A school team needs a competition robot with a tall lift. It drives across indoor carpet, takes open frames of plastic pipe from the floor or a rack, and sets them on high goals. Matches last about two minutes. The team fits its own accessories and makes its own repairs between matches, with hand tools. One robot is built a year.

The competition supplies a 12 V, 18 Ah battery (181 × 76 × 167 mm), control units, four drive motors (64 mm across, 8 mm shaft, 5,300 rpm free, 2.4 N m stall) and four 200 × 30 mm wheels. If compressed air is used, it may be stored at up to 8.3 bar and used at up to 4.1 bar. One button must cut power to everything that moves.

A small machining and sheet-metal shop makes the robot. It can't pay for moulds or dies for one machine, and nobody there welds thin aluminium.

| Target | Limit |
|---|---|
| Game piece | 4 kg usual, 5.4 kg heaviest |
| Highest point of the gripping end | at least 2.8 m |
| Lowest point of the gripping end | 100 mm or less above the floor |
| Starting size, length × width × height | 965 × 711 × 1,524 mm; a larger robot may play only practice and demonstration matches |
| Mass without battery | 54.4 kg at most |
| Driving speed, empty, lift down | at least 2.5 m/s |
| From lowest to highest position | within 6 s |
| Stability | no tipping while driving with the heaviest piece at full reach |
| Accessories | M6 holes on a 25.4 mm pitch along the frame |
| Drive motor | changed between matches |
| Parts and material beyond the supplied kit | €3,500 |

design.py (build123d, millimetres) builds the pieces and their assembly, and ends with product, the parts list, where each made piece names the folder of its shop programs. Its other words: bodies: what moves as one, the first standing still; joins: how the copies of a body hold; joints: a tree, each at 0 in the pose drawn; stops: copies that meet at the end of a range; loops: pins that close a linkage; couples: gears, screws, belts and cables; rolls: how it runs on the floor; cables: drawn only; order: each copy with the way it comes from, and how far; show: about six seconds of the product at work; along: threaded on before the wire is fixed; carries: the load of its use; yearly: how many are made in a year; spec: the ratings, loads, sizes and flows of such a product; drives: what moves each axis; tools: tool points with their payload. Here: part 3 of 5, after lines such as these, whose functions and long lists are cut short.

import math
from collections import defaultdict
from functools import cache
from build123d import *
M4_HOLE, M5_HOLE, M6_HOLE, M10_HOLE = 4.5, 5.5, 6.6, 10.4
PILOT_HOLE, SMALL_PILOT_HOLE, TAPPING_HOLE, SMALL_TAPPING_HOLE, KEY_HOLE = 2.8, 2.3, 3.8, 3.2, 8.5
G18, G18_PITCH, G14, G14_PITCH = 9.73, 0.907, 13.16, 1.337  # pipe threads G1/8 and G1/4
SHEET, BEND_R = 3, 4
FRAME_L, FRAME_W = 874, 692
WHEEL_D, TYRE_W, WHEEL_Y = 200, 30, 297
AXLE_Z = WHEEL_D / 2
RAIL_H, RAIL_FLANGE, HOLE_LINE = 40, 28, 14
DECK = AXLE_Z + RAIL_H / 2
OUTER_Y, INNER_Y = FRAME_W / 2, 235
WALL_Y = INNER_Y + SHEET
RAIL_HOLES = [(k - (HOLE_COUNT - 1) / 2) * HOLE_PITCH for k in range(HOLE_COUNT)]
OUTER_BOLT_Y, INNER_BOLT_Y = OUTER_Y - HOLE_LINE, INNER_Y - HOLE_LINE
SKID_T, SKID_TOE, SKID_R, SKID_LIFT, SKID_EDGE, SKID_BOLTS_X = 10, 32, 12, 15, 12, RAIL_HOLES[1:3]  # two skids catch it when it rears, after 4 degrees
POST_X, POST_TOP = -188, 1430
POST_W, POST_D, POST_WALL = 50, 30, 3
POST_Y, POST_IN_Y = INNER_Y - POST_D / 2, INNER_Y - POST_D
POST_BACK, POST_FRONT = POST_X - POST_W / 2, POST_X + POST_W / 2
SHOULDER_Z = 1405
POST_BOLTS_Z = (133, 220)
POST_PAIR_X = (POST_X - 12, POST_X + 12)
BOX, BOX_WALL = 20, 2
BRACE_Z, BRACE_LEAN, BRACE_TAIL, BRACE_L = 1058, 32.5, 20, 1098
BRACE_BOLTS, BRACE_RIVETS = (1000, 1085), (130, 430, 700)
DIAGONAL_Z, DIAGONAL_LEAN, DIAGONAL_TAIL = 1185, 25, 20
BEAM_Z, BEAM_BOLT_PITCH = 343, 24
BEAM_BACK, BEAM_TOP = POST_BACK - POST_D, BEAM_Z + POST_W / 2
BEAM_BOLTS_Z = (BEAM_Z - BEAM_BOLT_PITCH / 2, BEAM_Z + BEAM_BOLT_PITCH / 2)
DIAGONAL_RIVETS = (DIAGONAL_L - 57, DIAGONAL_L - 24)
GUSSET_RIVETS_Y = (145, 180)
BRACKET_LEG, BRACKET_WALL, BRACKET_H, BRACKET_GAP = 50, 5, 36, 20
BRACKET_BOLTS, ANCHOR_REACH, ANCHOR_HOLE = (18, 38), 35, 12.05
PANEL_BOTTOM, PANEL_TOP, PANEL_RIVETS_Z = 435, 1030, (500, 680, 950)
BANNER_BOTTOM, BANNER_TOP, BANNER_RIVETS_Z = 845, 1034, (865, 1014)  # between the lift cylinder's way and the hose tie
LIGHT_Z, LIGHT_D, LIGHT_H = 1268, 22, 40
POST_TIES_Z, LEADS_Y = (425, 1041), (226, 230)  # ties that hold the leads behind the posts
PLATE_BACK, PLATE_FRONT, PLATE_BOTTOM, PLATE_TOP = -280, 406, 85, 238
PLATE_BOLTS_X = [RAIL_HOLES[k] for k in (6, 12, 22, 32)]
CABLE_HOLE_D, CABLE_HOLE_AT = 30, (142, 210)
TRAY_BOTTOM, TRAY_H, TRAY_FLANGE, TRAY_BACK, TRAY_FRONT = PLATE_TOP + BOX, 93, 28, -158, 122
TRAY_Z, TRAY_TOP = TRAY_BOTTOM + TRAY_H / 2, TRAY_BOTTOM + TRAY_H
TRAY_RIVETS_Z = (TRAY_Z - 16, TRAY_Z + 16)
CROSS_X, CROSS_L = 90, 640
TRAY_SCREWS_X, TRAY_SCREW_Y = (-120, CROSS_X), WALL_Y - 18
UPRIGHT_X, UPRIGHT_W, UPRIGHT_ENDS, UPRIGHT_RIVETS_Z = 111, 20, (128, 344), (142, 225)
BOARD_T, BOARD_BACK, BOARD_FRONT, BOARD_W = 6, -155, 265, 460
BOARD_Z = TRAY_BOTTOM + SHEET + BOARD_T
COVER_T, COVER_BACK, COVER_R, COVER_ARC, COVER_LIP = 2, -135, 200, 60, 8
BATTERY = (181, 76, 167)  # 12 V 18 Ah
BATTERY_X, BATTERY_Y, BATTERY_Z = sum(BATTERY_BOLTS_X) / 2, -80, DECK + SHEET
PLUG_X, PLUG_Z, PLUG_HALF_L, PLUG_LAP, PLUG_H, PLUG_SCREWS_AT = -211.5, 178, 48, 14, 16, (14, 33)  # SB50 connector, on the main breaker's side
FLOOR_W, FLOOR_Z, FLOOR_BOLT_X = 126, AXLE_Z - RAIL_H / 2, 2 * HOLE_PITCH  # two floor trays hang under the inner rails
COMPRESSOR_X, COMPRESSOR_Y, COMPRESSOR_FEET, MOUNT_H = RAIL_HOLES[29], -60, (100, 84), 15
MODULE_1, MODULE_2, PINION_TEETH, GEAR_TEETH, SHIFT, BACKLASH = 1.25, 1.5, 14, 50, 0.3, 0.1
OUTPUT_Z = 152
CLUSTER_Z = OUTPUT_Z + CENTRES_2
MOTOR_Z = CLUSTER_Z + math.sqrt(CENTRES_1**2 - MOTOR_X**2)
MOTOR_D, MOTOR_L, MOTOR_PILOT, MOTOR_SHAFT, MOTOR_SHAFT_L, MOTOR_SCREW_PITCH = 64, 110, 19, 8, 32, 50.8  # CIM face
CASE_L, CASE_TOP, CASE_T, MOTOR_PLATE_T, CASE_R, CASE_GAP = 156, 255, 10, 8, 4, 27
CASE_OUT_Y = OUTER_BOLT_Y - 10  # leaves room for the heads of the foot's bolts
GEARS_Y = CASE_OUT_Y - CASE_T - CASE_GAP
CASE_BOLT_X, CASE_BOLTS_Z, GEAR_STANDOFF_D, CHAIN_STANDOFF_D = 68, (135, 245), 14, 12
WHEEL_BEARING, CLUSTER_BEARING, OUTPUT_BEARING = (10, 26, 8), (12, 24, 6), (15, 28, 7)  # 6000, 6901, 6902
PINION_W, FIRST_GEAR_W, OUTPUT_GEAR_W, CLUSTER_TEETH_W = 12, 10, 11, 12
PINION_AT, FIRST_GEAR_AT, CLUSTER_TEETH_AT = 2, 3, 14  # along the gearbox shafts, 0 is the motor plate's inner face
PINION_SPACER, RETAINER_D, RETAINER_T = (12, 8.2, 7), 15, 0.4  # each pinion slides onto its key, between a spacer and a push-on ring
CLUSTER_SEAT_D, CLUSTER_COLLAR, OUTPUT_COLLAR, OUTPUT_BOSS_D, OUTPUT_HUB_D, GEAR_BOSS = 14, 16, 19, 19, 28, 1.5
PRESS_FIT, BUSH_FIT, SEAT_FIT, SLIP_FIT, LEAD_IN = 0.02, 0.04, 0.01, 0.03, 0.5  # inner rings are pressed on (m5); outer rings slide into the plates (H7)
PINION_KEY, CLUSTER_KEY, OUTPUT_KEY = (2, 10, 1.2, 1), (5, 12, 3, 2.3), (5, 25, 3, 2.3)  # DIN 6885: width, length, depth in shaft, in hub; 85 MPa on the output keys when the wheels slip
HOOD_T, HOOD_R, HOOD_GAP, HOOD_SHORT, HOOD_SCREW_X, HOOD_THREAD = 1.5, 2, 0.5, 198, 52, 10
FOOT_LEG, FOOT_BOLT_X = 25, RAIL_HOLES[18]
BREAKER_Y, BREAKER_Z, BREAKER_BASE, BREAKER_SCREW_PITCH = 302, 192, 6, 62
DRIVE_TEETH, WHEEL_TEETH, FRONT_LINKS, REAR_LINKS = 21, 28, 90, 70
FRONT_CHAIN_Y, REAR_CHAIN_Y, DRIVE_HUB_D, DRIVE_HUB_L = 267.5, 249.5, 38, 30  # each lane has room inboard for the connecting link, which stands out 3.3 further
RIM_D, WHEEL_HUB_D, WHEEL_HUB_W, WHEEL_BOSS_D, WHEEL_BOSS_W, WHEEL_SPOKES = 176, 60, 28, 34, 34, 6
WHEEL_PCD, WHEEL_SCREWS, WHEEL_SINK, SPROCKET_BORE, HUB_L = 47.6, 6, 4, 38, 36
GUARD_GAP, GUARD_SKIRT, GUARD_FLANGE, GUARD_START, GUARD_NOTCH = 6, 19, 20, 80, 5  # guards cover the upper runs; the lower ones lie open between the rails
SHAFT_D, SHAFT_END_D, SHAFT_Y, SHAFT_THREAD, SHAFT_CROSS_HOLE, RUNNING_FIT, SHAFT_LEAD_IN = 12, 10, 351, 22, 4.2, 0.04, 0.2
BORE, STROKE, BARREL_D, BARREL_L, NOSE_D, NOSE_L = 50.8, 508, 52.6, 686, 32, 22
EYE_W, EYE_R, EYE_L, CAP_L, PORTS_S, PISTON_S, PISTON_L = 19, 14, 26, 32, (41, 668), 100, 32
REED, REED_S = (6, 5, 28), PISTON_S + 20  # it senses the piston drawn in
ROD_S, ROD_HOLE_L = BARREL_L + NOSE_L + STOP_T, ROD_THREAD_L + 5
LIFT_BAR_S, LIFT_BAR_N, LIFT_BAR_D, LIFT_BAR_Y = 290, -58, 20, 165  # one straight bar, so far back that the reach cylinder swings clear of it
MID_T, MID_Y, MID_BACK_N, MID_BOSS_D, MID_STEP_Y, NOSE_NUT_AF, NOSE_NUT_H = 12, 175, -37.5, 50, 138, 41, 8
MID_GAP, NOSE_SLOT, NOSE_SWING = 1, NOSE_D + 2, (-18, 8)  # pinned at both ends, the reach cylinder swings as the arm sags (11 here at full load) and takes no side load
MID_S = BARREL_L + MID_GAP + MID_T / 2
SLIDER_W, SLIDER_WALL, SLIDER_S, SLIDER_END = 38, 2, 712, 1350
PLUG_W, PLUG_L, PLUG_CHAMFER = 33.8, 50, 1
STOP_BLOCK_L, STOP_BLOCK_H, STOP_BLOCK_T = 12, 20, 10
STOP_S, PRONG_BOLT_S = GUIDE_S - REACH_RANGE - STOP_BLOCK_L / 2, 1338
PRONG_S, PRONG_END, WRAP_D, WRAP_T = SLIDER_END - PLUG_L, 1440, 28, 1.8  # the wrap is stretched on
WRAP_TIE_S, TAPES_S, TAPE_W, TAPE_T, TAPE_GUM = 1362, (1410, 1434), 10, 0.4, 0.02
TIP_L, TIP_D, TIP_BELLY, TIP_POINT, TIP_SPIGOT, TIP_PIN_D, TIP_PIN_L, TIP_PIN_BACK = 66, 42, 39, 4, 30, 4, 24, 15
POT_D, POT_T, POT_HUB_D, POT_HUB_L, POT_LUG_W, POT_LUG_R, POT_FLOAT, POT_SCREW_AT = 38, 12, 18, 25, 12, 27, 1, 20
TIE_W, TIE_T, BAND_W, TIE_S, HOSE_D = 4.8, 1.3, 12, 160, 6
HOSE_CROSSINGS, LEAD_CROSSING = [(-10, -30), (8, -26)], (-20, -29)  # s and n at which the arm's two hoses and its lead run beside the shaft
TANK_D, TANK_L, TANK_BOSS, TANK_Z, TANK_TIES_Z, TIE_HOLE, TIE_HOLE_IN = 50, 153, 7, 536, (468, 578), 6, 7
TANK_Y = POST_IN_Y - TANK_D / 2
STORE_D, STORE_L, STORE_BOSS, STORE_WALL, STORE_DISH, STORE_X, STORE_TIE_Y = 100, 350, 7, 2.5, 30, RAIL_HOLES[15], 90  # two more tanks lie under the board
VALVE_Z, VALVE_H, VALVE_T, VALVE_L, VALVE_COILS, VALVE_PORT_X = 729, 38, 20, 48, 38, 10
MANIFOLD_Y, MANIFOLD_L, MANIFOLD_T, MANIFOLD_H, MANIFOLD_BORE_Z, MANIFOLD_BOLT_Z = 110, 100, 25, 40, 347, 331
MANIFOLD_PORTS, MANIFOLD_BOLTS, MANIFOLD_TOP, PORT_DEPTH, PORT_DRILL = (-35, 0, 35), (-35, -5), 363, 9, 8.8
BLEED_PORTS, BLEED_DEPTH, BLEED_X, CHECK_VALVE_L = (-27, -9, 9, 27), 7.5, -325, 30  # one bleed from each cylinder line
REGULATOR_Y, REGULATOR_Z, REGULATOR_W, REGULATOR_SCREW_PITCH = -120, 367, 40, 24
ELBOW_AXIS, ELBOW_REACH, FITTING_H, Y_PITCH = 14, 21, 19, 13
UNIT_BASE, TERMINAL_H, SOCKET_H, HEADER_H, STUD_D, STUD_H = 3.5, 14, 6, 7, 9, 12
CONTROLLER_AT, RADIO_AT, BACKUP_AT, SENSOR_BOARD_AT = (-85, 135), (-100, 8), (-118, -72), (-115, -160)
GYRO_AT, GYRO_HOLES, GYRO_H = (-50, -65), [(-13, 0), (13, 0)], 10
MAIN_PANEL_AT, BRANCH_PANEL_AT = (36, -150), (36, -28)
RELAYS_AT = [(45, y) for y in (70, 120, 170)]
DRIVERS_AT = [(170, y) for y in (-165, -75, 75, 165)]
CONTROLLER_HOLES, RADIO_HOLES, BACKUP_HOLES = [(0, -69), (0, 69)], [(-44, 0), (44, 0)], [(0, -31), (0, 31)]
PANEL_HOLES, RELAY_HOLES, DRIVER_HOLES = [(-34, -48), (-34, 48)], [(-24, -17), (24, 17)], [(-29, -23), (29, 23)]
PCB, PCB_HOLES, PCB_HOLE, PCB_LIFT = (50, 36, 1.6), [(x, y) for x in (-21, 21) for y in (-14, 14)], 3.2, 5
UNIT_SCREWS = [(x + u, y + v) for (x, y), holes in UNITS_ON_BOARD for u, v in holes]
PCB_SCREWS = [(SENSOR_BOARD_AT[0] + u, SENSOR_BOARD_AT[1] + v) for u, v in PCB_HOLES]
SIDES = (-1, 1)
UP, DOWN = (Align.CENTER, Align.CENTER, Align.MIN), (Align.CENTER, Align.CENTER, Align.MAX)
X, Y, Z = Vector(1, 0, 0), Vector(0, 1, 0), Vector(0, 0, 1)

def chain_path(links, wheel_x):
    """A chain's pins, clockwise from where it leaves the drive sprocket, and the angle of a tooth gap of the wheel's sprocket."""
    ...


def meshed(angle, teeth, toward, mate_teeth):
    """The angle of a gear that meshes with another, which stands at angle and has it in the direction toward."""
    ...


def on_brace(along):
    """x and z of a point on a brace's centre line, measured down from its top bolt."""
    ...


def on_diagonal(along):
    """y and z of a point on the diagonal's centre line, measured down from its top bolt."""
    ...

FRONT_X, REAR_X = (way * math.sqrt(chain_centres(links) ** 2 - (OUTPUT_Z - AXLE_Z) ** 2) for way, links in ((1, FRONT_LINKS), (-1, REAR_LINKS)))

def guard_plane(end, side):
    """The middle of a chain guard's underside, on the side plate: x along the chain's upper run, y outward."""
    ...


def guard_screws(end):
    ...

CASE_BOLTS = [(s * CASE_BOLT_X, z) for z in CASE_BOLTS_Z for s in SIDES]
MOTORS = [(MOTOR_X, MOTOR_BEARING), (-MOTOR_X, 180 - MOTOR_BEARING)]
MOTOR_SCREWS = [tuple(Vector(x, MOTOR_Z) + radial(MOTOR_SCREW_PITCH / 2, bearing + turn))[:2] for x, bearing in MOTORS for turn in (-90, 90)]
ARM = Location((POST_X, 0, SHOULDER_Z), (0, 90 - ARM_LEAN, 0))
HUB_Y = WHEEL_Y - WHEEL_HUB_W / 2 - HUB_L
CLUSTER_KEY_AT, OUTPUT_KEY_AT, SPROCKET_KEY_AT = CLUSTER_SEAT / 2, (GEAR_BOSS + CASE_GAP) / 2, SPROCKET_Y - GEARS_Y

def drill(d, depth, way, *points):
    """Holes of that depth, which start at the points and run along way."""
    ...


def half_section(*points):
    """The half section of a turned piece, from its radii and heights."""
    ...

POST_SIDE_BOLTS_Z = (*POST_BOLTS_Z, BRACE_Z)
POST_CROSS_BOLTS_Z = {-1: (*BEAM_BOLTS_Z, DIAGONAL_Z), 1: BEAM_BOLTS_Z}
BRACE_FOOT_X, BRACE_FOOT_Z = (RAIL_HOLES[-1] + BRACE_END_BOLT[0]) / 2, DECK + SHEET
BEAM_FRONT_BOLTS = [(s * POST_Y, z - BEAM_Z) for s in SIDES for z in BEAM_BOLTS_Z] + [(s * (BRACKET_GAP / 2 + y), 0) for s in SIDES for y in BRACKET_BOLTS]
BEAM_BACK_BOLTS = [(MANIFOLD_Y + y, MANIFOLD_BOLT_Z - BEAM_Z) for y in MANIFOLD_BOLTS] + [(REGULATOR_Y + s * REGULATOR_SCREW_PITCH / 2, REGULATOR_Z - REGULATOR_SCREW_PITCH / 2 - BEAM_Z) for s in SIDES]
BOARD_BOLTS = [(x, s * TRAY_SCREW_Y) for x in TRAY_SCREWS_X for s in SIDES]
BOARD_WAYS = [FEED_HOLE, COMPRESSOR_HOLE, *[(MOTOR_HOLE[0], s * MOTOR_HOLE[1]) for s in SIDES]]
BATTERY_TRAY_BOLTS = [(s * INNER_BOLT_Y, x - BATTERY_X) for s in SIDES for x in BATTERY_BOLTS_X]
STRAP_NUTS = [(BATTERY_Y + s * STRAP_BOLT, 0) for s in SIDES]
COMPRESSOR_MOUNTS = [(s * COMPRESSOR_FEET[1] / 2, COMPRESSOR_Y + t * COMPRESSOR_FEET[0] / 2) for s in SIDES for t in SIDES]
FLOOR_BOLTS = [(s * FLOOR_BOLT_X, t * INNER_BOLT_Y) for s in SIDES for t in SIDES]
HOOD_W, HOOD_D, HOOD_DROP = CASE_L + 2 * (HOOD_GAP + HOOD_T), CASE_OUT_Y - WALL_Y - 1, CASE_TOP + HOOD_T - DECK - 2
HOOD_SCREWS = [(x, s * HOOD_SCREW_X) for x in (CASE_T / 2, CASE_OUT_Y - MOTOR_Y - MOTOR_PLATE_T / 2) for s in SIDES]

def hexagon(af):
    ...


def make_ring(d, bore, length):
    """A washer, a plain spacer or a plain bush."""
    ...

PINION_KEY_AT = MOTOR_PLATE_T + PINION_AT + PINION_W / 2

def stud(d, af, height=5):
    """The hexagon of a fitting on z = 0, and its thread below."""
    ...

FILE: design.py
def make_elbow(thread=G18, af=13, throttle=False):
    """The hose goes in from +x."""
    with BuildPart() as elbow:
        add(stud(thread, af))
        Cylinder(6.4, ELBOW_AXIS + 7, align=UP)
        with Locations(Plane((0, 0, ELBOW_AXIS), z_dir=X)):
            Cylinder(6, ELBOW_REACH - 2.5, align=UP)
            Cylinder(4.8, ELBOW_REACH, align=UP)
        if throttle:  # the needle and its knob
            Cylinder(2.5, ELBOW_AXIS + 13, align=UP)
            with Locations((0, 0, ELBOW_AXIS + 13)):
                Cylinder(5, 5, align=UP)
        add(drill(HOSE_D + 0.2, ELBOW_REACH - 1, -X, (ELBOW_REACH, 0, ELBOW_AXIS)), mode=Mode.SUBTRACT)
        add(drill(4.4, ELBOW_AXIS + 8, Z, (0, 0, -6)), mode=Mode.SUBTRACT)
    return elbow.part


TEE_H = ELBOW_AXIS + ELBOW_REACH


def make_tee_fitting():
    """An elbow with a second mouth on top."""
    with BuildPart() as tee:
        add(make_elbow())
        with Locations((0, 0, ELBOW_AXIS + 5)):
            Cylinder(6, ELBOW_REACH - 7.5, align=UP)
            Cylinder(4.8, ELBOW_REACH - 5, align=UP)
        add(drill(HOSE_D + 0.2, 15, -Z, (0, 0, TEE_H)), mode=Mode.SUBTRACT)
        Hole(2.2)
    return tee.part


def make_tank():
    wall, end_wall = 1, 7
    with BuildPart() as tank:
        Cylinder(TANK_D / 2, TANK_L)
        fillet(tank.edges().filter_by(GeomType.CIRCLE), 5)
        Cylinder(10, TANK_L + 2 * TANK_BOSS)
        Cylinder(TANK_D / 2 - wall, TANK_L - 2 * end_wall, mode=Mode.SUBTRACT)
        Hole(G18 / 2)
    return tank.part


def make_floor_tank():
    with BuildPart() as room:
        Cylinder(STORE_D / 2 - STORE_WALL, STORE_L - 2 * STORE_WALL)
        fillet(room.edges().filter_by(GeomType.CIRCLE), STORE_DISH - STORE_WALL)
    with BuildPart() as tank:
        Cylinder(STORE_D / 2, STORE_L)
        fillet(tank.edges().filter_by(GeomType.CIRCLE), STORE_DISH)
        Cylinder(10, STORE_L + 2 * STORE_BOSS)
        add(room.part, mode=Mode.SUBTRACT)
        Hole(G18 / 2)
    return tank.part


VALVE_PORTS = [(-VALVE_PORT_X, 1), (VALVE_PORT_X, 1), (0, -1)]  # A and B on top, P below
VALVE_LEADS = [(VALVE_L / 2 + VALVE_COILS - x, 0, -VALVE_H / 2 - 5) for x in (8, 18, 28)]  # one for each coil, and their common return


def make_valve():
    with BuildPart() as valve:
        Box(VALVE_L, VALVE_T, VALVE_H)
        with Locations((VALVE_L / 2, 0)):  # both coils stand at one end
            Box(VALVE_COILS, VALVE_T - 1, VALVE_H - 2, align=(Align.MIN, Align.CENTER, Align.CENTER))
        with Locations(*VALVE_LEADS):
            Cylinder(2.5, 7, align=UP)
        with Locations(*[(s * 16, 0, -VALVE_H / 2) for s in SIDES]):  # exhaust silencers
            Cone(3.5, 5, 12, align=DOWN)
        for x, s in VALVE_PORTS:
            add(drill(G18, 8, Z * -s, (x, 0, s * VALVE_H / 2)), mode=Mode.SUBTRACT)
        add(drill(TAPPING_HOLE, VALVE_T, Y, *[(x - POST_X, -VALVE_T / 2, 0) for x in POST_PAIR_X]), mode=Mode.SUBTRACT)
    return valve.part


COMPRESSOR_AXIS, COMPRESSOR_HEAD = 41, (0, -48, 118)
COMPRESSOR_PORTS = [(s * 13, *COMPRESSOR_HEAD[1:]) for s in SIDES]
COMPRESSOR_LEADS = [(s * 12, 91, COMPRESSOR_AXIS) for s in SIDES]


def make_compressor():
    x, y, top = COMPRESSOR_HEAD
    with BuildPart() as compressor:
        with BuildSketch():
            RectangleRounded(COMPRESSOR_FEET[1] + 16, COMPRESSOR_FEET[0] + 16, 8)
            with GridLocations(COMPRESSOR_FEET[1], COMPRESSOR_FEET[0], 2, 2):
                Circle(M4_HOLE / 2, mode=Mode.SUBTRACT)
        extrude(amount=SHEET)
        with Locations((0, 0, 1)):
            Box(44, 110, 20, align=UP)
        with Locations(Plane((0, -75, COMPRESSOR_AXIS), z_dir=Y)):  # motor
            Cylinder(35, 160, align=UP)
        with Locations(*[Plane(p, z_dir=-Y) for p in COMPRESSOR_LEADS]):
            Cylinder(3, 7, align=UP)
        with Locations((x, y, COMPRESSOR_AXIS)):  # crankcase and barrel
            Box(56, 52, 39, align=UP)
            Cylinder(20, top - COMPRESSOR_AXIS, align=UP)
        with Locations(COMPRESSOR_HEAD):
            Box(54, 50, 14, align=DOWN)
        with Locations(*[(x, y, top - 19 - 6 * k) for k in range(3)]):  # fins
            Cylinder(27, 2)
        add(drill(G18, 8, -Z, *COMPRESSOR_PORTS), mode=Mode.SUBTRACT)
    return compressor.part


def make_relief_valve():
    with BuildPart() as valve:
        add(stud(G18, 14, 8))
        Cylinder(6, 26, align=UP)
        extrude(Plane.XY.offset(26) * hexagon(13), 8)
        add(drill(3, 14, X, (-7, 0, 15)), mode=Mode.SUBTRACT)
        add(drill(4, 21, Z, (0, 0, -6)), mode=Mode.SUBTRACT)
    return valve.part


SWITCH_TOP = (0, 0, 50)


def make_pressure_switch():
    with BuildPart() as switch:
        add(stud(G18, 14, 8))
        revolve(half_section((0, 8), (12, 8), (12, 40), (10, 42), (4, 42), (4, SWITCH_TOP[2]), (0, SWITCH_TOP[2])), Axis.Z)
    return switch.part


def make_gauge():
    with BuildPart() as gauge:
        add(stud(G18, 14, 8))
        revolve(half_section((0, 8), (16.5, 8), (18.5, 10), (18.5, 28), (19.5, 28), (19.5, 34), (17, 34), (17, 30), (0, 30)), Axis.Z)
        with Locations((0, 0, 30)):
            with PolarLocations(14.5, 11, -45, 270, endpoint=True):
                Box(3, 0.6, 0.6, mode=Mode.SUBTRACT)
            with PolarLocations(5, 1, 225):
                Box(16, 1.2, 1, align=UP)
    return gauge.part


def make_vent_valve():
    with BuildPart() as valve:
        add(stud(G18, 17, 32))
        with Locations(Plane((0, 0, 13), z_dir=X)):
            Cylinder(5, 20, align=UP)
        with Locations((21, 0, 13)):
            Box(8, 22, 5.5)
        add(drill(6, 15, Z, (0, 0, -6)), mode=Mode.SUBTRACT)
        add(drill(6, 15, -Z, (0, 0, 32)), mode=Mode.SUBTRACT)
    return valve.part


REGULATOR_PORTS = [-Y, Y, -X]  # inlet, outlet, gauge
REGULATOR_SCREWS = [(REGULATOR_W / 2, s * REGULATOR_SCREW_PITCH / 2, -REGULATOR_SCREW_PITCH / 2) for s in SIDES]


def make_regulator():
    top = REGULATOR_W / 2
    with BuildPart() as regulator:
        Box(REGULATOR_W, REGULATOR_W, REGULATOR_W)
        chamfer(regulator.edges().filter_by(Axis.Z), 2)
        revolve(half_section((0, top), (18, top), (18, top + 10), (13, top + 20), (13, top + 24), (16, top + 24), (15, top + 48), (0, top + 48)), Axis.Z)
        for way in REGULATOR_PORTS:
            add(drill(G18, 8, -way, way * top), mode=Mode.SUBTRACT)
        add(drill(6, 17, -X, *REGULATOR_SCREWS), mode=Mode.SUBTRACT)
    return regulator.part


# ======== Bought: electrics

BATTERY_POSTS = [(s * 75, 24, BATTERY[2] + STUD_H) for s in SIDES]
PLUG_ENDS = [(s * (PLUG_HALF_L - PLUG_LAP / 2), t * 9, PLUG_H / 2) for s in SIDES for t in SIDES]
BREAKER_STUDS = [(0, s * 11, 22 + STUD_H) for s in SIDES]
DRIVER_IN, DRIVER_OUT, DRIVER_SIGNAL = [(-29, y) for y in (-9, 9)], [(29, y) for y in (-9, 9)], (-29, 23)
RELAY_IN, RELAY_OUT, RELAY_SIGNAL = [(-24, y) for y in (-6, 6)], [(24, y) for y in (-6, 6)], (-24, 17)
PANEL_IN, PANEL_OUT = [(-34, y) for y in (-18, 18)], [(34, (k - 3.5) * 12) for k in range(8)]
CONTROLLER_PWM, CONTROLLER_RELAY = [(46, -50 + 12 * k) for k in range(4)], [(46, 12 + 12 * k) for k in range(3)]
CONTROLLER_POWER, CONTROLLER_LIGHTS = [(20, y) for y in (-52, -42)], [(-46, y) for y in (-20, 45)]
CONTROLLER_RADIO, CONTROLLER_BACKUP, CONTROLLER_ANALOG, CONTROLLER_DIGITAL = (-12, -52), (-30, -52), (-46, -52), (-46, -38)
CONTROLLER_GYRO = (4, -52)
RADIO_PLUG, BACKUP_PLUG, CONTROLLER_H, RADIO_H, BACKUP_H = (20, 18), (12, 12), 30, 26, 32


def make_battery():
    with BuildPart() as battery:
        Box(*BATTERY, align=UP)
        fillet(battery.edges(), 4)
        with Locations(*BATTERY_POSTS):
            Cylinder(STUD_D / 2, STUD_H, align=DOWN)
    return battery.part


def make_battery_plug():
    """One half of the pair, which are alike: its nose laps the other's at the origin."""
    with BuildPart() as half:
        with Locations((-PLUG_LAP / 2, 0)):
            Box(PLUG_HALF_L, 37, PLUG_H, align=(Align.MIN, Align.CENTER, Align.CENTER))
        fillet(half.edges().filter_by(Axis.X), 3)
        Box(PLUG_LAP, 40, PLUG_H, align=UP, mode=Mode.SUBTRACT)
        add(drill(TAPPING_HOLE, PLUG_H, Z, *[(x, 0, -PLUG_H / 2) for x in PLUG_SCREWS_AT]), mode=Mode.SUBTRACT)
    return half.part


def make_main_breaker():
    with BuildPart() as breaker:
        with BuildSketch():
            RectangleRounded(44, 74, 10)
            with Locations(*[(0, s * BREAKER_SCREW_PITCH / 2) for s in SIDES]):
                Circle(M4_HOLE / 2, mode=Mode.SUBTRACT)
        extrude(amount=BREAKER_BASE)
        with BuildSketch():
            RectangleRounded(44, 50, 4)
        extrude(amount=22)
        with Locations(*BREAKER_STUDS):
            Cylinder(STUD_D / 2, STUD_H, align=DOWN)
        with Locations((-14, 0, 22)):  # the off button
            Cylinder(5, 7, align=UP)
    return breaker.part


def unit(base, case, holes, terminals=(), sockets=()):
    """A control unit: a case on a base with screw holes, terminals beside the case and sockets on top of it."""
    with BuildPart() as part:
        with BuildSketch():
            RectangleRounded(*base, 3)
            with Locations(*holes):
                Circle(SMALL_TAPPING_HOLE / 2, mode=Mode.SUBTRACT)
        extrude(amount=UNIT_BASE)
        Box(*case, align=UP)
        chamfer(part.edges().group_by(Axis.Z)[-1], 1.5)
        if terminals:
            with Locations(*terminals):
                Cylinder(4, TERMINAL_H, align=UP)
        if sockets:
            with Locations(*[(x, y, case[2]) for x, y in sockets]):
                Box(8, 8, SOCKET_H, align=UP)
    return part.part


def make_speed_controller():
    with BuildPart() as driver:
        add(unit((70, 58), (44, 52, 24), DRIVER_HOLES, [*DRIVER_IN, *DRIVER_OUT, DRIVER_SIGNAL]))
        with BuildSketch(Plane.XY.offset(24)):  # the fan
            RectangleRounded(40, 40, 4)
            Circle(19, mode=Mode.SUBTRACT)
            Circle(9)
            with PolarLocations(13, 7):
                Rectangle(10, 2, rotation=25)
        extrude(amount=12)
    return driver.part


def make_relay():
    with BuildPart() as relay:
        add(unit((60, 44), (36, 40, 22), RELAY_HOLES, [*RELAY_IN, *RELAY_OUT, RELAY_SIGNAL]))
        with Locations((0, 0, 22)):  # its fuse
            Box(5, 19, 12, align=UP)
    return relay.part


def make_breaker_panel(breaker):
    with BuildPart() as panel:
        add(unit((84, 110), (50, 100, 20), PANEL_HOLES, PANEL_IN + PANEL_OUT))
        with Locations((0, 0, 20)), GridLocations(1, 24, 1, 4):
            Box(*breaker, align=UP)
    return panel.part


def make_robot_controller():
    return unit((116, 150), (112, 126, CONTROLLER_H), CONTROLLER_HOLES, sockets=[*CONTROLLER_PWM, *CONTROLLER_RELAY, *CONTROLLER_POWER, *CONTROLLER_LIGHTS, CONTROLLER_RADIO, CONTROLLER_BACKUP, CONTROLLER_ANALOG, CONTROLLER_DIGITAL, CONTROLLER_GYRO])


def make_radio():
    with BuildPart() as radio:
        add(unit((100, 64), (76, 60, RADIO_H), RADIO_HOLES, sockets=[RADIO_PLUG]))
        with Locations((-25, -18, RADIO_H)):  # stub aerial
            Cone(5, 3.5, 50, align=UP)
    return radio.part


def make_backup_battery():
    return unit((48, 74), (46, 52, BACKUP_H), BACKUP_HOLES, sockets=[BACKUP_PLUG])


def make_gyro():
    return unit((34, 20), (18, 16, GYRO_H), GYRO_HOLES, sockets=[(0, 0)])


def make_team_light():
    with BuildPart() as light:
        Box(POST_W, LIGHT_D, LIGHT_H)
        fillet(light.edges().filter_by(Axis.Y), 4)
    return light.part


def make_reed_switch():
    """Lies on x = 0, along z."""
    with BuildPart() as switch:
        Box(REED[1], REED[0], REED[2], align=(Align.MIN, Align.CENTER, Align.CENTER))
    return switch.part


def make_potentiometer_body():
    with BuildPart() as body:
        with BuildSketch():
            Circle(POT_D / 2)
            Rectangle(POT_LUG_R, POT_LUG_W, align=(Align.MAX, Align.CENTER))
            Circle(POT_HUB_D / 2 + 0.05, mode=Mode.SUBTRACT)
        extrude(amount=POT_T)
    return body.part


def make_potentiometer_hub():
    with BuildPart() as hub:
        add(make_ring(POT_HUB_D, SHAFT_D + SLIP_FIT, POT_HUB_L))
        add(drill(3, POT_HUB_D / 2, X, (0, 0, POT_SCREW_AT)), mode=Mode.SUBTRACT)  # M3, for the set screw
    return hub.part


# ======== Where each copy stands, in the order of assembly

PLACES, BODIES, JOINS = defaultdict(list), defaultdict(list), []
SIDE_NAME = {-1: "right", 1: "left"}
FLIP = Rot(180, 0, 0)


def at(point, z=Z, x=None):
    return Location(Plane(Vector(point), x_dir=x, z_dir=z))


def z_of(place):
    return place.z_axis.direction


def xyz(vector):
    return [round(value, 4) + 0 for value in Vector(vector)]


def on(place, *point):
    return (place * Pos(*point)).position


def standing(side, y, thickness):
    """The place of a flat piece that is drawn in x and z, with its inner face so far from the centre line."""
    return at((0, side * y + thickness * (side > 0), 0), -Y, X)


class Bench:
    """A group that is put together step by step. Each call adds copies, and the steps that bring them in."""

    def __init__(self, name, body="frame"):
        self.name, self.body, self.steps = name, body, []

    def copies(self, piece, places, body=None):
        first = len(PLACES[piece]) + 1
        PLACES[piece] += places
        names = [f"{piece}-{first + k}" for k in range(len(places))]
        BODIES[body or self.body] += names
        return names

    def step(self, names, way=None, travel=100, **words):
        self.steps.append({"put": names, **({"from": xyz(way), "travel": travel} if way else {}), **words})

    def put(self, piece, place, way=None, travel=100, body=None, **words):
        names = self.copies(piece, [place], body)
        self.step(names, way, travel, **words)
        return names[0]

    def fit(self, piece, places, travel, body=None, then=None):
        """Copies that go in against their own z; then gives the further moves that lead out of a narrow place."""
        names, paths = self.copies(piece, places, body), defaultdict(list)
        for name, place in zip(names, places):
            paths[tuple(tuple(xyz(move)) for move in (z_of(place), *(then(place.position) if then else ())))].append(name)
        for (way, *moves), batch in paths.items():
            self.step(batch, path=[xyz(Vector(way) * travel), *map(list, moves)]) if moves else self.step(batch, way, travel)
        return names

    def screw(self, kind, d, length, seats, grip=None, body=None, then=None):
        """Screws, and lock nuts behind that grip."""
        self.fit(f"{kind} M{d}x{length}", seats, length + 2, body)
        if grip:
            self.fit(f"Lock nut M{d}", [seat * Pos(0, 0, -grip) * FLIP for seat in seats], length - grip + 1, body, then)

    def bolt(self, length, seats, grip=None, body=None, then=None):
        self.screw("Bolt", 6, length, seats, grip, body, then)

    def cap(self, piece, tube, *ends):
        JOINS.extend([cap, tube, "press"] for cap in self.fit(piece, list(ends), 15))

    def sleeve(self, piece, length, mouths):
        """Crush sleeves, flush with the tube's face at these places."""
        self.fit(piece, [mouth * Pos(0, 0, -length) for mouth in mouths], length + 2)

    def rivet(self, grip, seats, *sheets):
        JOINS.extend([rivet, sheet, "stake"] for rivet in self.fit(f"Rivet for {grip} mm", seats, 15) for sheet in sheets)

    def tie(self, piece, place, *bundle):
        name = self.put(piece, place, in_place="tied")
        JOINS.extend([name, other, "tie"] for other in bundle)

    def bearing(self, number, place, way, inner_body, outer_body=None):
        rings = self.copies(f"Bearing {number} inner ring", [place], inner_body) + self.copies(f"Bearing {number} outer ring", [place], outer_body)
        self.step(rings, way, 50)
        return rings

    def key(self, key, d, shaft, along, body):
        return self.fit(f"Key {key[0]}x{key[1]}", [shaft * at((d / 2 - key[2], 0, along), X, Z)], 8, body)

    def take(self, group, way=None, travel=100, **words):
        self.steps.append({"group": group.name, "steps": group.steps})
        self.step([f"@{group.name}"], way, travel, **words)


def press(*pairs):
    JOINS.extend([a, b, "press"] for a, b in pairs)


def inboard(point):
    """Out of a side rail's channel."""
    return [Y * math.copysign(30, -point.Y)]


def out_of_corner(point):
    """Along an end rail's channel, past the wheel."""
    return [Y * math.copysign(68, -point.Y), X * math.copysign(30, -point.X)]


robot = Bench("robot")
LONG_CRUSH, CRUSH, SHORT_CRUSH = ("Long crush sleeve", POST_W - POST_WALL), ("Crush sleeve", POST_D - POST_WALL), ("Short crush sleeve", BOX - BOX_WALL)

# Nuts have nylon inserts; screws in tapped metal, set screws, nose nuts and both rod ends are set with medium threadlocker; air threads are taped.
# The axle bolts take 20 N m, which grips their slots with twice the pull of a stalled chain.


def side_rail(bench, side, y, way=None):
    bench.put("Side rail", at((0, side * y, AXLE_Z), Y * -side, X), way)


def corner_bolts(side, y):
    for end, up in ((end, up) for end in SIDES for up in SIDES):
        length, foot = (20, SHEET) if (end, up, y) == (1, 1, INNER_BOLT_Y) else (16, 0)
        robot.bolt(length, [at((end * RAIL_HOLES[-1], side * y, AXLE_Z + up * (RAIL_H / 2 + SHEET + foot)), Z * up)], 2 * SHEET + foot, then=out_of_corner)


# ---- Frame; the outer rails come with the wheels
robot.put("End rail", at((-FRAME_L / 2, 0, AXLE_Z), X, Y), -X)
for s in SIDES:
    side_rail(robot, s, INNER_Y, X)
robot.put("End rail", at((FRAME_L / 2, 0, AXLE_Z), -X, Y), X)
for s in SIDES:
    robot.put("Brace foot", at((BRACE_FOOT_X, s * INNER_Y, BRACE_FOOT_Z), Z, X * -s), Z, 30)
    corner_bolts(s, INNER_BOLT_Y)
    robot.put("Skid", standing(s, INNER_Y, SKID_T), Y * s, 130)
    seats = [at((x, s * (INNER_Y + SKID_T), AXLE_Z), Y * s) for x in SKID_BOLTS_X]
    robot.fit("Thick washer", seats, 20)
    robot.bolt(25, [seat * Pos(0, 0, SHEET) for seat in seats], SKID_T + 2 * SHEET, then=inboard)

BATTERY_BAY, bay = at((BATTERY_X, 0, DECK), Z, Y), Bench("battery tray")
bay_floor = bay.put("Battery tray", BATTERY_BAY)
press(*[(nut, bay_floor) for nut in bay.fit("Clinch nut M6", [BATTERY_BAY * Pos(point) * FLIP for point in STRAP_NUTS], 10)])
robot.take(bay, Z)
robot.bolt(16, [BATTERY_BAY * Pos(u, v, SHEET) for u, v in BATTERY_TRAY_BOLTS], 2 * SHEET, then=inboard)

COMPRESSOR = Pos(COMPRESSOR_X, COMPRESSOR_Y, FLOOR_Z + MOUNT_H)
AIR_MAIN_Y, AIR_MAIN_Z = MANIFOLD_Y - MANIFOLD_L / 2 - ELBOW_AXIS, 165
COMPRESSOR_ELBOW = COMPRESSOR * at(COMPRESSOR_PORTS[0], Z, Y)

PUMP_FLOOR, STORE_FLOOR = (Pos(x, 0, FLOOR_Z - SHEET) for x in (COMPRESSOR_X, STORE_X))
pump = Bench("compressor")
pump.put("Floor tray", PUMP_FLOOR)
pump.fit("Rubber mount", [PUMP_FLOOR * Pos(x, y, SHEET) for x, y in COMPRESSOR_MOUNTS], 20)
pump.fit("Lock nut M4", [PUMP_FLOOR * Pos(x, y) * FLIP for x, y in COMPRESSOR_MOUNTS], 15)
pump.put("Compressor", COMPRESSOR, Z, 40)
pump.fit("Lock nut M4", [PUMP_FLOOR * Pos(x, y, 2 * SHEET + MOUNT_H) for x, y in COMPRESSOR_MOUNTS], 8)
pump.fit("Elbow", [COMPRESSOR_ELBOW], 20)
pump.fit("Relief valve", [COMPRESSOR * Pos(COMPRESSOR_PORTS[1])], 20)

STORE_END, STORE_Z = STORE_L / 2 + STORE_BOSS, FLOOR_Z + STORE_D / 2
STORE_ELBOWS = {(s, t): at((STORE_X + s * STORE_D / 2, t * STORE_END, STORE_Z), Y * t, X * s if t > 0 else Z) for s in SIDES for t in SIDES}
cradle = Bench("floor tanks")
bundle = [cradle.put("Floor tray", STORE_FLOOR)]
for s in SIDES:
    bundle.append(cradle.put("Floor tank", at((STORE_X + s * STORE_D / 2, 0, STORE_Z), Y), Z))
    cradle.fit("Elbow", [STORE_ELBOWS[s, t] for t in SIDES], 20)
for t in SIDES:
    cradle.tie("Floor tie", at((STORE_X, t * STORE_TIE_Y, STORE_Z), -Y, X), *bundle)
for group, floor, way_out in ((pump, PUMP_FLOOR, inboard), (cradle, STORE_FLOOR, lambda point: [*inboard(point), X * math.copysign(80, point.X - STORE_X)])):
    robot.take(group, -Z, 200)
    robot.bolt(16, [floor * Pos(x, y) * FLIP for x, y in FLOOR_BOLTS], 2 * SHEET, then=way_out)

# ---- Gearboxes: z points outward from the motor plate's inner face
OUTPUT_ANGLE = 90
CLUSTER_ANGLE = meshed(OUTPUT_ANGLE, GEAR_TEETH, 90, PINION_TEETH)
MOTOR_PLACES, DRIVE_SPROCKETS, GEAR_PAIRS, SIDE_PLATES = {}, {}, {}, {}
BREAKER = at((HOOD_W / 2, -BREAKER_Y, BREAKER_Z), X, Y)
BREAKER_SEATS = [BREAKER * Pos(0, t * BREAKER_SCREW_PITCH / 2, BREAKER_BASE) for t in SIDES]

for s, side in SIDE_NAME.items():
    case, outward = at((0, s * GEARS_Y, 0), Y * s, X * -s), Y * s
    lid = case * Pos(0, 0, CASE_GAP) * Rot(0, 180, 0)
    output, cluster = case * Pos(0, OUTPUT_Z) * Rot(0, 0, OUTPUT_ANGLE), case * Pos(0, CLUSTER_Z) * Rot(0, 0, CLUSTER_ANGLE)
    on_output, on_cluster = f"{side} output shaft", f"{side} cluster shaft"
    box, train = Bench(f"{side} gearbox"), Bench(f"{side} gear train")
    train.put("Motor plate", case)

    pinions = []
    for k, (x, bearing) in enumerate(MOTORS, 1):
        flange, rotor = case * Pos(x, MOTOR_Z, -MOTOR_PLATE_T), f"{side} motor {k}"
        shaft, drive = flange * Rot(0, 0, meshed(CLUSTER_ANGLE, GEAR_TEETH, bearing, PINION_TEETH)), Bench(rotor, rotor)
        MOTOR_PLACES[s, k], pinion = flange * Rot(0, 0, bearing + 90), shaft * Pos(0, 0, MOTOR_PLATE_T + PINION_AT)
        motor = drive.copies("Motor case", [MOTOR_PLACES[s, k]], "frame") + drive.copies("Motor shaft", [shaft])
        drive.step(motor)
        drive.put("Pilot ring", flange, outward, 40, "frame")
        drive.put("Pinion spacer", pinion * Pos(0, 0, -PINION_SPACER[2]), outward, 40)
        drive.key(PINION_KEY, MOTOR_SHAFT, shaft, PINION_KEY_AT, rotor)
        pinions.append(drive.put("Motor pinion", pinion, outward, 40))
        press((drive.put("Retaining ring", pinion * Pos(0, 0, PINION_W), outward, 20), motor[1]))
        train.take(drive, -outward, 50)
    train.screw("Button screw", 5, 16, [case * Pos(point) for point in MOTOR_SCREWS])

    # Each bearing is pressed onto its shaft by the inner ring
    layshaft, mainshaft = Bench(f"{side} cluster", on_cluster), Bench(f"{side} output", on_output)
    cluster_shaft = layshaft.put("Cluster shaft", cluster)
    layshaft.key(CLUSTER_KEY, CLUSTER_SEAT_D, cluster, CLUSTER_KEY_AT, on_cluster)
    first_gear = layshaft.put("First gear", cluster * Pos(0, 0, FIRST_GEAR_AT), -outward, 40)
    press((first_gear, cluster_shaft), (layshaft.bearing(6901, cluster * Pos(0, 0, -CLUSTER_BEARING[2]), -outward, on_cluster, "frame")[0], cluster_shaft))
    output_shaft = mainshaft.put("Output shaft", output)
    mainshaft.key(OUTPUT_KEY, OUTPUT_BEARING[0], output, OUTPUT_KEY_AT, on_output)
    output_gear = mainshaft.put("Output gear", output * Pos(0, 0, CASE_GAP - GEAR_BOSS) * FLIP, outward, 40)
    for z, way in ((-OUTPUT_BEARING[2], -outward), (CASE_GAP, outward)):
        press((mainshaft.bearing(6902, output * Pos(0, 0, z), way, on_output, "frame")[0], output_shaft))
    train.take(layshaft, outward, 60)
    train.take(mainshaft, outward, 90)
    press((train.bearing(6901, cluster * Pos(0, 0, CASE_GAP), outward, on_cluster, "frame")[0], cluster_shaft))  # a drift through the plate backs the shaft
    train.key(OUTPUT_KEY, OUTPUT_BEARING[0], output, SPROCKET_KEY_AT, on_output)
    DRIVE_SPROCKETS[s] = train.put("Drive sprocket", output * Pos(0, 0, SPROCKET_KEY_AT), -outward, 130, on_output)
    train.fit("Set screw M5x10", [output * at((-OUTPUT_BEARING[0] / 2 - 10, 0, SPROCKET_KEY_AT), -X)], 15, on_output)
    GEAR_PAIRS[s] = pinions, first_gear, cluster_shaft, output_gear

    SIDE_PLATES[s] = box.put("Side plate", standing(s, INNER_Y, SHEET))
    box.bolt(60, [at((x, s * INNER_Y, z), -outward) for x, z in CASE_BOLTS])
    box.fit("Chain standoff", [at((x, s * WALL_Y, z), outward) for x, z in CASE_BOLTS], 60)
    box.take(train, outward, 140)
    box.fit("Gear standoff", [case * Pos(point) for point in CASE_BOLTS], 40)
    box.put("Outer plate", lid, outward, 40)
    box.put("Gearbox foot", at((0, s * CASE_OUT_Y, DECK), Z, X * s), outward, 30)
    box.bolt(20, [case * Pos(x, z, CASE_GAP + CASE_T + SHEET * (z == CASE_BOLTS_Z[0])) for x, z in CASE_BOLTS])
    box.put("Upright", Pos(UPRIGHT_X, s * (WALL_Y + SHEET / 2)), outward, 20)
    box.rivet(6, [at((UPRIGHT_X, s * (WALL_Y + SHEET), z), outward) for z in UPRIGHT_RIVETS_Z])
    hood = at((0, s * CASE_OUT_Y, CASE_TOP + HOOD_T), -Z, -outward)
    shell = Bench(f"{side} hood")
    skirts = shell.put("Gearbox hood", hood)
    if s < 0:
        press(*[(nut, skirts) for nut in shell.fit("Clinch nut M4", [seat * Pos(0, 0, -BREAKER_BASE - HOOD_T) * FLIP for seat in BREAKER_SEATS], 10)])
    box.take(shell, Z, 150)
    box.screw("Button screw", 4, 10, [hood * Pos(point) * FLIP for point in HOOD_SCREWS])
    if s < 0:
        breaker = box.put("Main breaker", BREAKER, X, 20)
        box.screw("Button screw", 4, 10, BREAKER_SEATS)
        box.cap("Terminal boot", breaker, *[BREAKER * Pos(point) for point in BREAKER_STUDS])
        box.put("Plate grommet", standing(s, INNER_Y, SHEET) * Pos(CABLE_HOLE_AT), outward, 20)
    robot.take(box, Z, 200)
    robot.bolt(16, [at((x, s * WALL_Y, AXLE_Z), outward) for x in PLATE_BOLTS_X], 2 * SHEET, then=inboard)

# ---- Posts, with their valves
VALVES = {s: Pos(POST_X, s * (POST_IN_Y - VALVE_T / 2), VALVE_Z) for s in SIDES}
RISER_X, RISERS_Y = BEAM_BACK - REGULATOR_W / 2, {-1: -50, 1: -25}  # where the valves' feed hoses climb


def aimed(point, z, target):
    """The place of an elbow that is swivelled toward the target."""
    toward = Vector(target) - Vector(point)
    return at(point, z, toward - z * toward.dot(z))


FEED_ELBOWS = {s: aimed(on(VALVES[s], 0, 0, -VALVE_H / 2), -Z, (RISER_X, RISERS_Y[s], 0)) for s in SIDES}
REACH_TEES = [aimed(on(VALVES[-1], t * VALVE_PORT_X, 0, VALVE_H / 2), Z, (BLEED_X, MANIFOLD_Y + y, 0)) for t, y in zip(SIDES, BLEED_PORTS)]
LIFT_TEES = [VALVES[1] * at((t * VALVE_PORT_X, 0, VALVE_H / 2), Z, way) for t, way in zip(SIDES, (-Y, X))]
POSTS = {}

for s, side in SIDE_NAME.items():
    mast = Bench(f"{side} post")
    POSTS[s] = mast.put(f"{side.capitalize()} post", Pos(POST_X, s * POST_Y))
    mast.cap("Post cap", POSTS[s], Pos(POST_X, s * POST_Y, POST_TOP))
    mast.sleeve(*CRUSH, [at((POST_X, s * POST_IN_Y, z), Y * -s) for z in POST_SIDE_BOLTS_Z])
    mast.sleeve(*LONG_CRUSH, [at((POST_FRONT, s * POST_Y, z), X) for z in POST_CROSS_BOLTS_Z[s]])
    press(*[(bush, POSTS[s]) for bush in mast.fit("Shoulder bush", [at((POST_X, s * POST_Y + t * POST_D / 2, SHOULDER_Z), Y * t) for t in SIDES], 20)])
    valve = Bench(f"{side} valve")
    valve.put("Valve", VALVES[s])
    valve.fit("Elbow", [FEED_ELBOWS[s]], 20)
    valve.fit("Tee fitting", LIFT_TEES if s > 0 else REACH_TEES, 20)
    mast.take(valve, Y * -s, 40)
    mast.fit("Tapping screw 3.5x25", [at((x, s * (POST_IN_Y - VALVE_T), VALVE_Z), Y * -s) for x in POST_PAIR_X], 30)
    robot.take(mast, Y * -s, 150)
    robot.bolt(45, [at((POST_X, s * WALL_Y, z), Y * s) for z in POST_BOLTS_Z], SHEET + POST_D)

# ---- Wheels and chains
WHEELS = {"front": (FRONT_X, FRONT_LINKS, FRONT_CHAIN_Y, 45), "rear": (REAR_X, REAR_LINKS, REAR_CHAIN_Y, 60)}
AXLE_L, AXLE_THREAD, WASHER_T = 140, 32, 2
TYRES, CHAIN_DRIVES = {}, {}

for s, side in SIDE_NAME.items():
    outward, sprockets, bogie = Y * s, {}, Bench(f"{side} outer rail")
    side_rail(bogie, s, OUTER_Y)
    for end, (x, links, chain_y, screw_length) in WHEELS.items():
        body, gap_angle = f"{side} {end} wheel", chain_path(links, x)[1]
        axle = at((x, s * WHEEL_Y, AXLE_Z), outward, X * -s)
        hub, hub_end = axle * Rot(0, 0, 180 - gap_angle if s > 0 else gap_angle), axle * Pos(0, 0, HUB_Y - WHEEL_Y)
        wheel = Bench(body, body)
        centre, TYRES[body] = wheel.copies("Wheel centre", [hub]) + wheel.copies("Tyre", [hub])
        wheel.step([centre, TYRES[body]])
        press((wheel.bearing(6000, axle * Pos(0, 0, WHEEL_BOSS_W / 2 - WHEEL_BEARING[2]), outward, "frame")[1], centre))
        carrier = wheel.put(f"{end.capitalize()} hub", hub * Pos(0, 0, -WHEEL_HUB_W / 2) * FLIP, -outward, 30)
        sprockets[end] = wheel.put("Wheel sprocket", hub * Pos(0, 0, chain_y - WHEEL_Y), -outward, 30)
        wheel.screw("Cap screw", 5, screw_length, [hub * Pos(0, 0, WHEEL_HUB_W / 2 - WHEEL_SINK) * place for place in PolarLocations(WHEEL_PCD / 2, WHEEL_SCREWS).local_locations])
        wheel.put("Bearing spacer", hub_end * Pos(0, 0, WHEEL_BEARING[2]), -outward, 70, "frame")
        press((wheel.bearing(6000, hub_end, -outward, "frame")[1], carrier))
        outside = axle * Pos(0, 0, OUTER_Y - WHEEL_Y)
        bogie.fit("Washer M10", [outside], 40)
        bogie.fit("Axle bolt", [outside * Pos(0, 0, WASHER_T)], AXLE_L + 2)
        bogie.put("Outer spacer", axle * Pos(0, 0, WHEEL_BOSS_W / 2), -outward, AXLE_L)
        bogie.take(wheel, -outward, AXLE_L)
        bogie.put("Inner spacer", hub_end * FLIP, -outward, 50)
    robot.take(bogie, outward, 160)
    corner_bolts(s, OUTER_BOLT_Y)
    robot.bolt(16, [at((t * FOOT_BOLT_X, s * OUTER_BOLT_Y, DECK + SHEET)) for t in SIDES], 2 * SHEET, then=inboard)
    for end, (x, _, chain_y, _) in reversed(WHEELS.items()):
        inside = at((x, s * (INNER_Y - SHEET), AXLE_Z), -outward)
        robot.fit("Washer M10", [inside], 40)
        robot.fit("Lock nut M10", [inside * Pos(0, 0, WASHER_T)], 20, then=inboard)
        CHAIN_DRIVES[s, end] = sprockets[end], robot.put(f"{end.capitalize()} chain", at((0, s * chain_y, OUTPUT_Z), -Y, X), in_place="threaded")
        guard = Location(guard_plane(end, s))
        robot.put(f"{end.capitalize()} guard", guard, path=[xyz(outward * GUARD_NOTCH)] * (end == "rear") + [xyz(Z * 150)])
        robot.screw("Button screw", 4, 12, [guard * at(Vector(point) - Y * SHEET, -Y) for point in guard_screws(end)], SHEET + HOOD_T)

# ---- Anchor beam, with manifold and regulator
MANIFOLD, REGULATOR = Pos(BEAM_BACK - MANIFOLD_T / 2, MANIFOLD_Y, MANIFOLD_BORE_Z), Pos(RISER_X, REGULATOR_Y, REGULATOR_Z)
SWITCH, GAUGE, OUTLET = (MANIFOLD * Pos(0, y, MANIFOLD_TOP - MANIFOLD_BORE_Z) for y in MANIFOLD_PORTS)
MANIFOLD_ELBOW, REGULATOR_ELBOW = MANIFOLD * at((0, -MANIFOLD_L / 2, 0), -Y, -Z), REGULATOR * at((0, -REGULATOR_W / 2, 0), -Y, Z)
Y_FITTING = REGULATOR * at((0, REGULATOR_W / 2, 0), Y, Z)
CHECK_VALVES = [MANIFOLD * at((-MANIFOLD_T / 2, y, 0), -X, Y) for y in BLEED_PORTS]

beam, manifold, regulator = Bench("beam"), Bench("manifold"), Bench("regulator")
beam.put("Anchor beam", Pos(POST_BACK - POST_D / 2, 0, BEAM_Z))
for x, way, bolts in ((BEAM_BACK, -X, BEAM_FRONT_BOLTS), (POST_BACK, X, BEAM_BACK_BOLTS)):
    beam.sleeve(*CRUSH, [at((x, y, BEAM_Z + z), way) for y, z in bolts])
for s in SIDES:
    beam.put("Anchor bracket", at((POST_BACK, s * BRACKET_GAP / 2, BEAM_Z), Z * s, X), X, 30)
beam.bolt(45, [at((BEAM_BACK, s * (BRACKET_GAP / 2 + y), BEAM_Z), -X) for s in SIDES for y in BRACKET_BOLTS], POST_D + BRACKET_WALL)
manifold.put("Manifold", MANIFOLD)
for piece, place in (("Pressure switch", SWITCH), ("Gauge", GAUGE), ("Straight fitting", OUTLET), ("Elbow", MANIFOLD_ELBOW), ("Vent valve", MANIFOLD * at((0, MANIFOLD_L / 2, 0), Y, -X))):
    manifold.fit(piece, [place], 20)
beam.take(manifold, -X, 50)
beam.bolt(65, [at((BEAM_BACK - MANIFOLD_T, MANIFOLD_Y + y, MANIFOLD_BOLT_Z), -X) for y in MANIFOLD_BOLTS], MANIFOLD_T + POST_D)
beam.fit("Check valve", CHECK_VALVES, 20)
regulator.put("Regulator", REGULATOR)
for piece, place in (("Elbow", REGULATOR_ELBOW), ("Y fitting", Y_FITTING), ("Gauge", REGULATOR * at((-REGULATOR_W / 2, 0, 0), -X, -Y))):
    regulator.fit(piece, [place], 20)
beam.take(regulator, -X, 50)
beam.bolt(45, [REGULATOR * at(Vector(point) + X * POST_D, X) for point in REGULATOR_SCREWS])
robot.take(beam, -X, 200)
robot.bolt(90, [at((POST_FRONT, s * POST_Y, z), X) for s in SIDES for z in BEAM_BOLTS_Z], POST_W + POST_D)

slope = Pos(POST_BACK - BOX / 2, -POST_Y, DIAGONAL_Z) * Rot(DIAGONAL_LEAN, 0, 0) * at((0, 0, 0), -Z, Y)
robot.cap("Box cap", robot.put("Diagonal", slope, path=[xyz(Z * 60), xyz(X * -100)]), slope * Pos(0, 0, -DIAGONAL_TAIL) * FLIP)
robot.sleeve(*SHORT_CRUSH, [at((POST_BACK - BOX, -POST_Y, DIAGONAL_Z), -X)])
robot.bolt(80, [at((POST_FRONT, -POST_Y, DIAGONAL_Z), X)], POST_W + BOX)
gusset = robot.put("Gusset", at((POST_BACK, 0, 0), X, Y), X)
robot.rivet(5, [at((POST_BACK + SHEET, *on_diagonal(along)), X) for along in DIAGONAL_RIVETS], gusset)
robot.rivet(6, [at((POST_BACK + SHEET, y, BEAM_Z), X) for y in GUSSET_RIVETS_Y], gusset)

# ---- Electronics tray
BOARD, PCB_TOP = Pos(0, 0, BOARD_Z), BOARD_Z + PCB_LIFT + PCB[2]
tray = Bench("electronics tray")
tray.put("Electronics board", BOARD)
tray.fit("Board grommet", [BOARD * Pos(x, y, -BOARD_T) for x, y in BOARD_WAYS], 20)
for piece, points in (("Robot controller", [CONTROLLER_AT]), ("Radio", [RADIO_AT]), ("Backup battery", [BACKUP_AT]), ("Gyro", [GYRO_AT]), ("Main breaker panel", [MAIN_PANEL_AT]), ("Branch breaker panel", [BRANCH_PANEL_AT]), ("Relay", RELAYS_AT), ("Speed controller", DRIVERS_AT)):
    tray.fit(piece, [BOARD * Pos(point) for point in points], 90)
tray.fit("Tapping screw 2.9x9.5", [BOARD * Pos(x, y, UNIT_BASE) for x, y in UNIT_SCREWS], 60)
tray.fit("Board spacer", [BOARD * Pos(point) for point in PCB_SCREWS], 60)
tray.put("Sensor board", BOARD * Pos(*SENSOR_BOARD_AT, PCB_LIFT), Z)
tray.fit("Tapping screw 2.9x13", [Pos(x, y, PCB_TOP) for x, y in PCB_SCREWS], 60)
for s in SIDES:
    edge = Bench(f"{SIDE_NAME[s]} tray side")
    flange = edge.put("Tray side", at((0, s * WALL_Y, TRAY_Z), Y * -s, X))
    press(*[(nut, flange) for nut in edge.fit("Clinch nut M4", [at((x, s * TRAY_SCREW_Y, TRAY_TOP - SHEET), -Z) for x in TRAY_SCREWS_X], 10)])
    tray.take(edge, Y * s, 50)
tray.cap("Box cap", tray.put("Cross tube", Pos(CROSS_X, 0, PLATE_TOP + BOX / 2), -Z, 30), *[at((CROSS_X, s * CROSS_L / 2, PLATE_TOP + BOX / 2), Y * s, X) for s in SIDES])
for x, length, under in zip(TRAY_SCREWS_X, (16, 20), (TRAY_BOTTOM, TRAY_BOTTOM - BOX_WALL)):
    tray.screw("Button screw", 4, length, [at((x, s * TRAY_SCREW_Y, under), -Z) for s in SIDES], BOARD_Z - under)
robot.take(tray, path=[xyz(Z * 130), xyz(X * 400)])
robot.rivet(6, [at((x, s * y, z), Y * s) for s in SIDES for x, y in (*[(x, WALL_Y) for x in POST_PAIR_X], (UPRIGHT_X, WALL_Y + SHEET)) for z in TRAY_RIVETS_Z])

# ---- Tanks, panels and braces
TANKS = {s: Pos(POST_X, s * TANK_Y, TANK_Z) for s in SIDES}
TANK_END = TANK_L / 2 + TANK_BOSS
TANK_ELBOWS = {s: aimed(on(TANKS[s], 0, 0, -TANK_END), -Z, target) for s, target in ((-1, on(REGULATOR_ELBOW, 0, 0, ELBOW_AXIS)), (1, OUTLET.position))}

for s, side in SIDE_NAME.items():
    outward, store = Y * s, Bench(f"{side} tank")
    tank = store.put("Tank", TANKS[s])
    store.fit("Elbow", [TANK_ELBOWS[s]], 20)
    store.fit("Straight fitting", [TANKS[s] * Pos(0, 0, TANK_END)], 20)
    robot.take(store, X)
    for z in TANK_TIES_Z:
        robot.tie("Tank tie", at((POST_X, s * TANK_Y, z), Z, X * s), tank, POSTS[s])
    light = robot.put("Team light", Pos(POST_X, s * (INNER_Y + LIGHT_D / 2), LIGHT_Z), outward)
    robot.tie("Light tie", Pos(POST_X, s * (POST_Y + LIGHT_D / 2), LIGHT_Z), light, POSTS[s])

    for z in POST_TIES_Z:
        robot.tie("Hose tie" if s < 0 and z > VALVE_Z else "Lead tie", at((POST_X, s * POST_Y, z), Z * s, X), POSTS[s])

    robot.put("Side panel", standing(s, INNER_Y, SHEET), outward, 150)
    robot.rivet(6, [at((POST_X, s * WALL_Y, z), outward) for z in PANEL_RIVETS_Z])
    top, down = at((POST_X, s * INNER_Y, BRACE_Z), outward), (Rot(0, -BRACE_LEAN, 0) * Pos(0, 0, -1)).position
    robot.fit("Thick washer", [top], 20)
    brace = at(on(top, 0, 0, SHEET + BOX / 2), down, outward.cross(down))
    robot.cap("Box cap", robot.put("Brace", brace, path=[xyz(Z * 120), xyz(outward * 100)]), brace * Pos(0, 0, -BRACE_TAIL) * FLIP)
    robot.sleeve(*SHORT_CRUSH, [brace * at((0, BOX / 2, z), Y) for z in (0, *BRACE_BOLTS)])
    robot.bolt(65, [top * Pos(0, 0, SHEET + BOX)], POST_D + SHEET + BOX)
    for (x, z), foot in zip(map(on_brace, BRACE_BOLTS), (0, SHEET)):
        robot.bolt(35, [at((x, s * (INNER_Y - foot), z), -outward)], foot + SHEET + BOX)
    robot.rivet(5, [at((x, s * INNER_Y, z), -outward) for x, z in map(on_brace, BRACE_RIVETS)])

robot.put("Banner", at((POST_FRONT, 0, 0), X, Y), path=[xyz(X * 20), xyz(Z * 700)])
robot.rivet(6, [at((POST_FRONT + SHEET, s * POST_Y, z), X) for s in SIDES for z in BANNER_RIVETS_Z])
robot.put("Cover", Pos(0, 0, TRAY_TOP), path=[xyz(Z * 20), xyz(X * 600)])
robot.screw("Button screw", 4, 10, [Pos(x, y, TRAY_TOP + COVER_T) for x, y in BOARD_BOLTS])

# ---- Arm: x runs along it from the shoulder, z forward
ALONG, FORWARD = ARM.x_axis.direction, z_of(ARM)


def along(place, s, y=0, n=0):
    """A place whose z runs along the arm or the lift cylinder."""
    return place * at((s, y, n), X, Z)


def across(place, s, y, n=0, side=1):
    """A place whose z runs across to that side, starting so far out."""
    return place * at((s, side * y, n), Y * side, X)


def cylinder(bench, place, rod_body, hose_ways):
    """An air cylinder with its throttles."""
    parts = bench.copies("Cylinder body", [place]) + bench.copies("Cylinder rod", [place], rod_body)
    bench.step(parts)
    elbows = [place * at((s, -BARREL_D / 2, 0), -Y, way) for s, way in zip(PORTS_S, hose_ways)]
    bench.fit("Throttle elbow", elbows, 20)
    return parts, elbows


arm, reach, prong = Bench("arm", "arm"), Bench("reach cylinder", "reach barrel"), Bench("prong", "slider")
REACH_CYLINDER, REACH_THROTTLES = cylinder(reach, ARM, "reach rod", (Vector(HOSE_CROSSINGS[0][0] - PORTS_S[0], 0, HOSE_CROSSINGS[0][1]), -X))
BEHIND_BARREL = along(ARM, REED_S) * Rot(0, 0, 180)
reach.tie("Switch tie", BEHIND_BARREL, REACH_CYLINDER[0], reach.put("Reed switch", BEHIND_BARREL * Pos(BARREL_D / 2, 0), -FORWARD, 20))
for piece, s_along in (("Barrel tie", TIE_S), ("Barrel band", LIFT_BAR_S)):
    reach.tie(piece, along(ARM, s_along) * Rot(0, 0, 180), REACH_CYLINDER[0])
arm.put("Mid bar", ARM * at((MID_S - MID_T / 2, 0, 0), X, Y))
arm.take(reach, -ALONG)
arm.fit("Nose nut", [along(ARM, MID_S + MID_T / 2 + MID_GAP)], 60, "reach barrel")  # it keeps the nose in the slot, and clamps nothing
REACH_WASHER = arm.put("Stop washer", along(ARM, BARREL_L + NOSE_L), ALONG, 50, "reach rod")
arm.put("Rod knuckle", across(ARM, ROD_S, 0), ALONG, 50, "reach rod")
arm.put("Knuckle sleeve", across(ARM, STOP_S, -PLUG_W / 2), Y, 50, "slider")
arm.put("Slider", ARM * Pos(SLIDER_S, 0), ALONG, 100, "slider")
STOP_BLOCKS = arm.fit("Stop block", [across(ARM, STOP_S, SLIDER_W / 2, side=s) for s in SIDES], 20, "slider")
arm.bolt(70, [across(ARM, STOP_S, SLIDER_W / 2 + STOP_BLOCK_T)], SLIDER_W + 2 * STOP_BLOCK_T, "slider")

prong.put("Prong tube", ARM * Pos(PRONG_S, 0))
tip = prong.put("Prong tip", along(ARM, PRONG_END), ALONG, 50)
press((prong.put("Tip pin", across(ARM, PRONG_END - TIP_PIN_BACK, -TIP_PIN_L / 2), Y, 40), tip))
wrap = prong.put("Prong wrap", along(ARM, SLIDER_END), -ALONG, 220)
prong.tie("Wrap tie", along(ARM, WRAP_TIE_S), wrap)
JOINS.extend([prong.put("Wrap tape", along(ARM, s_along - TAPE_W / 2), in_place="wound"), wrap, "glue"] for s_along in TAPES_S)
prong.put("Prong plug", along(ARM, SLIDER_END), -ALONG, 70)
arm.take(prong, ALONG)
arm.bolt(50, [across(ARM, PRONG_BOLT_S, SLIDER_W / 2)], SLIDER_W, "slider")
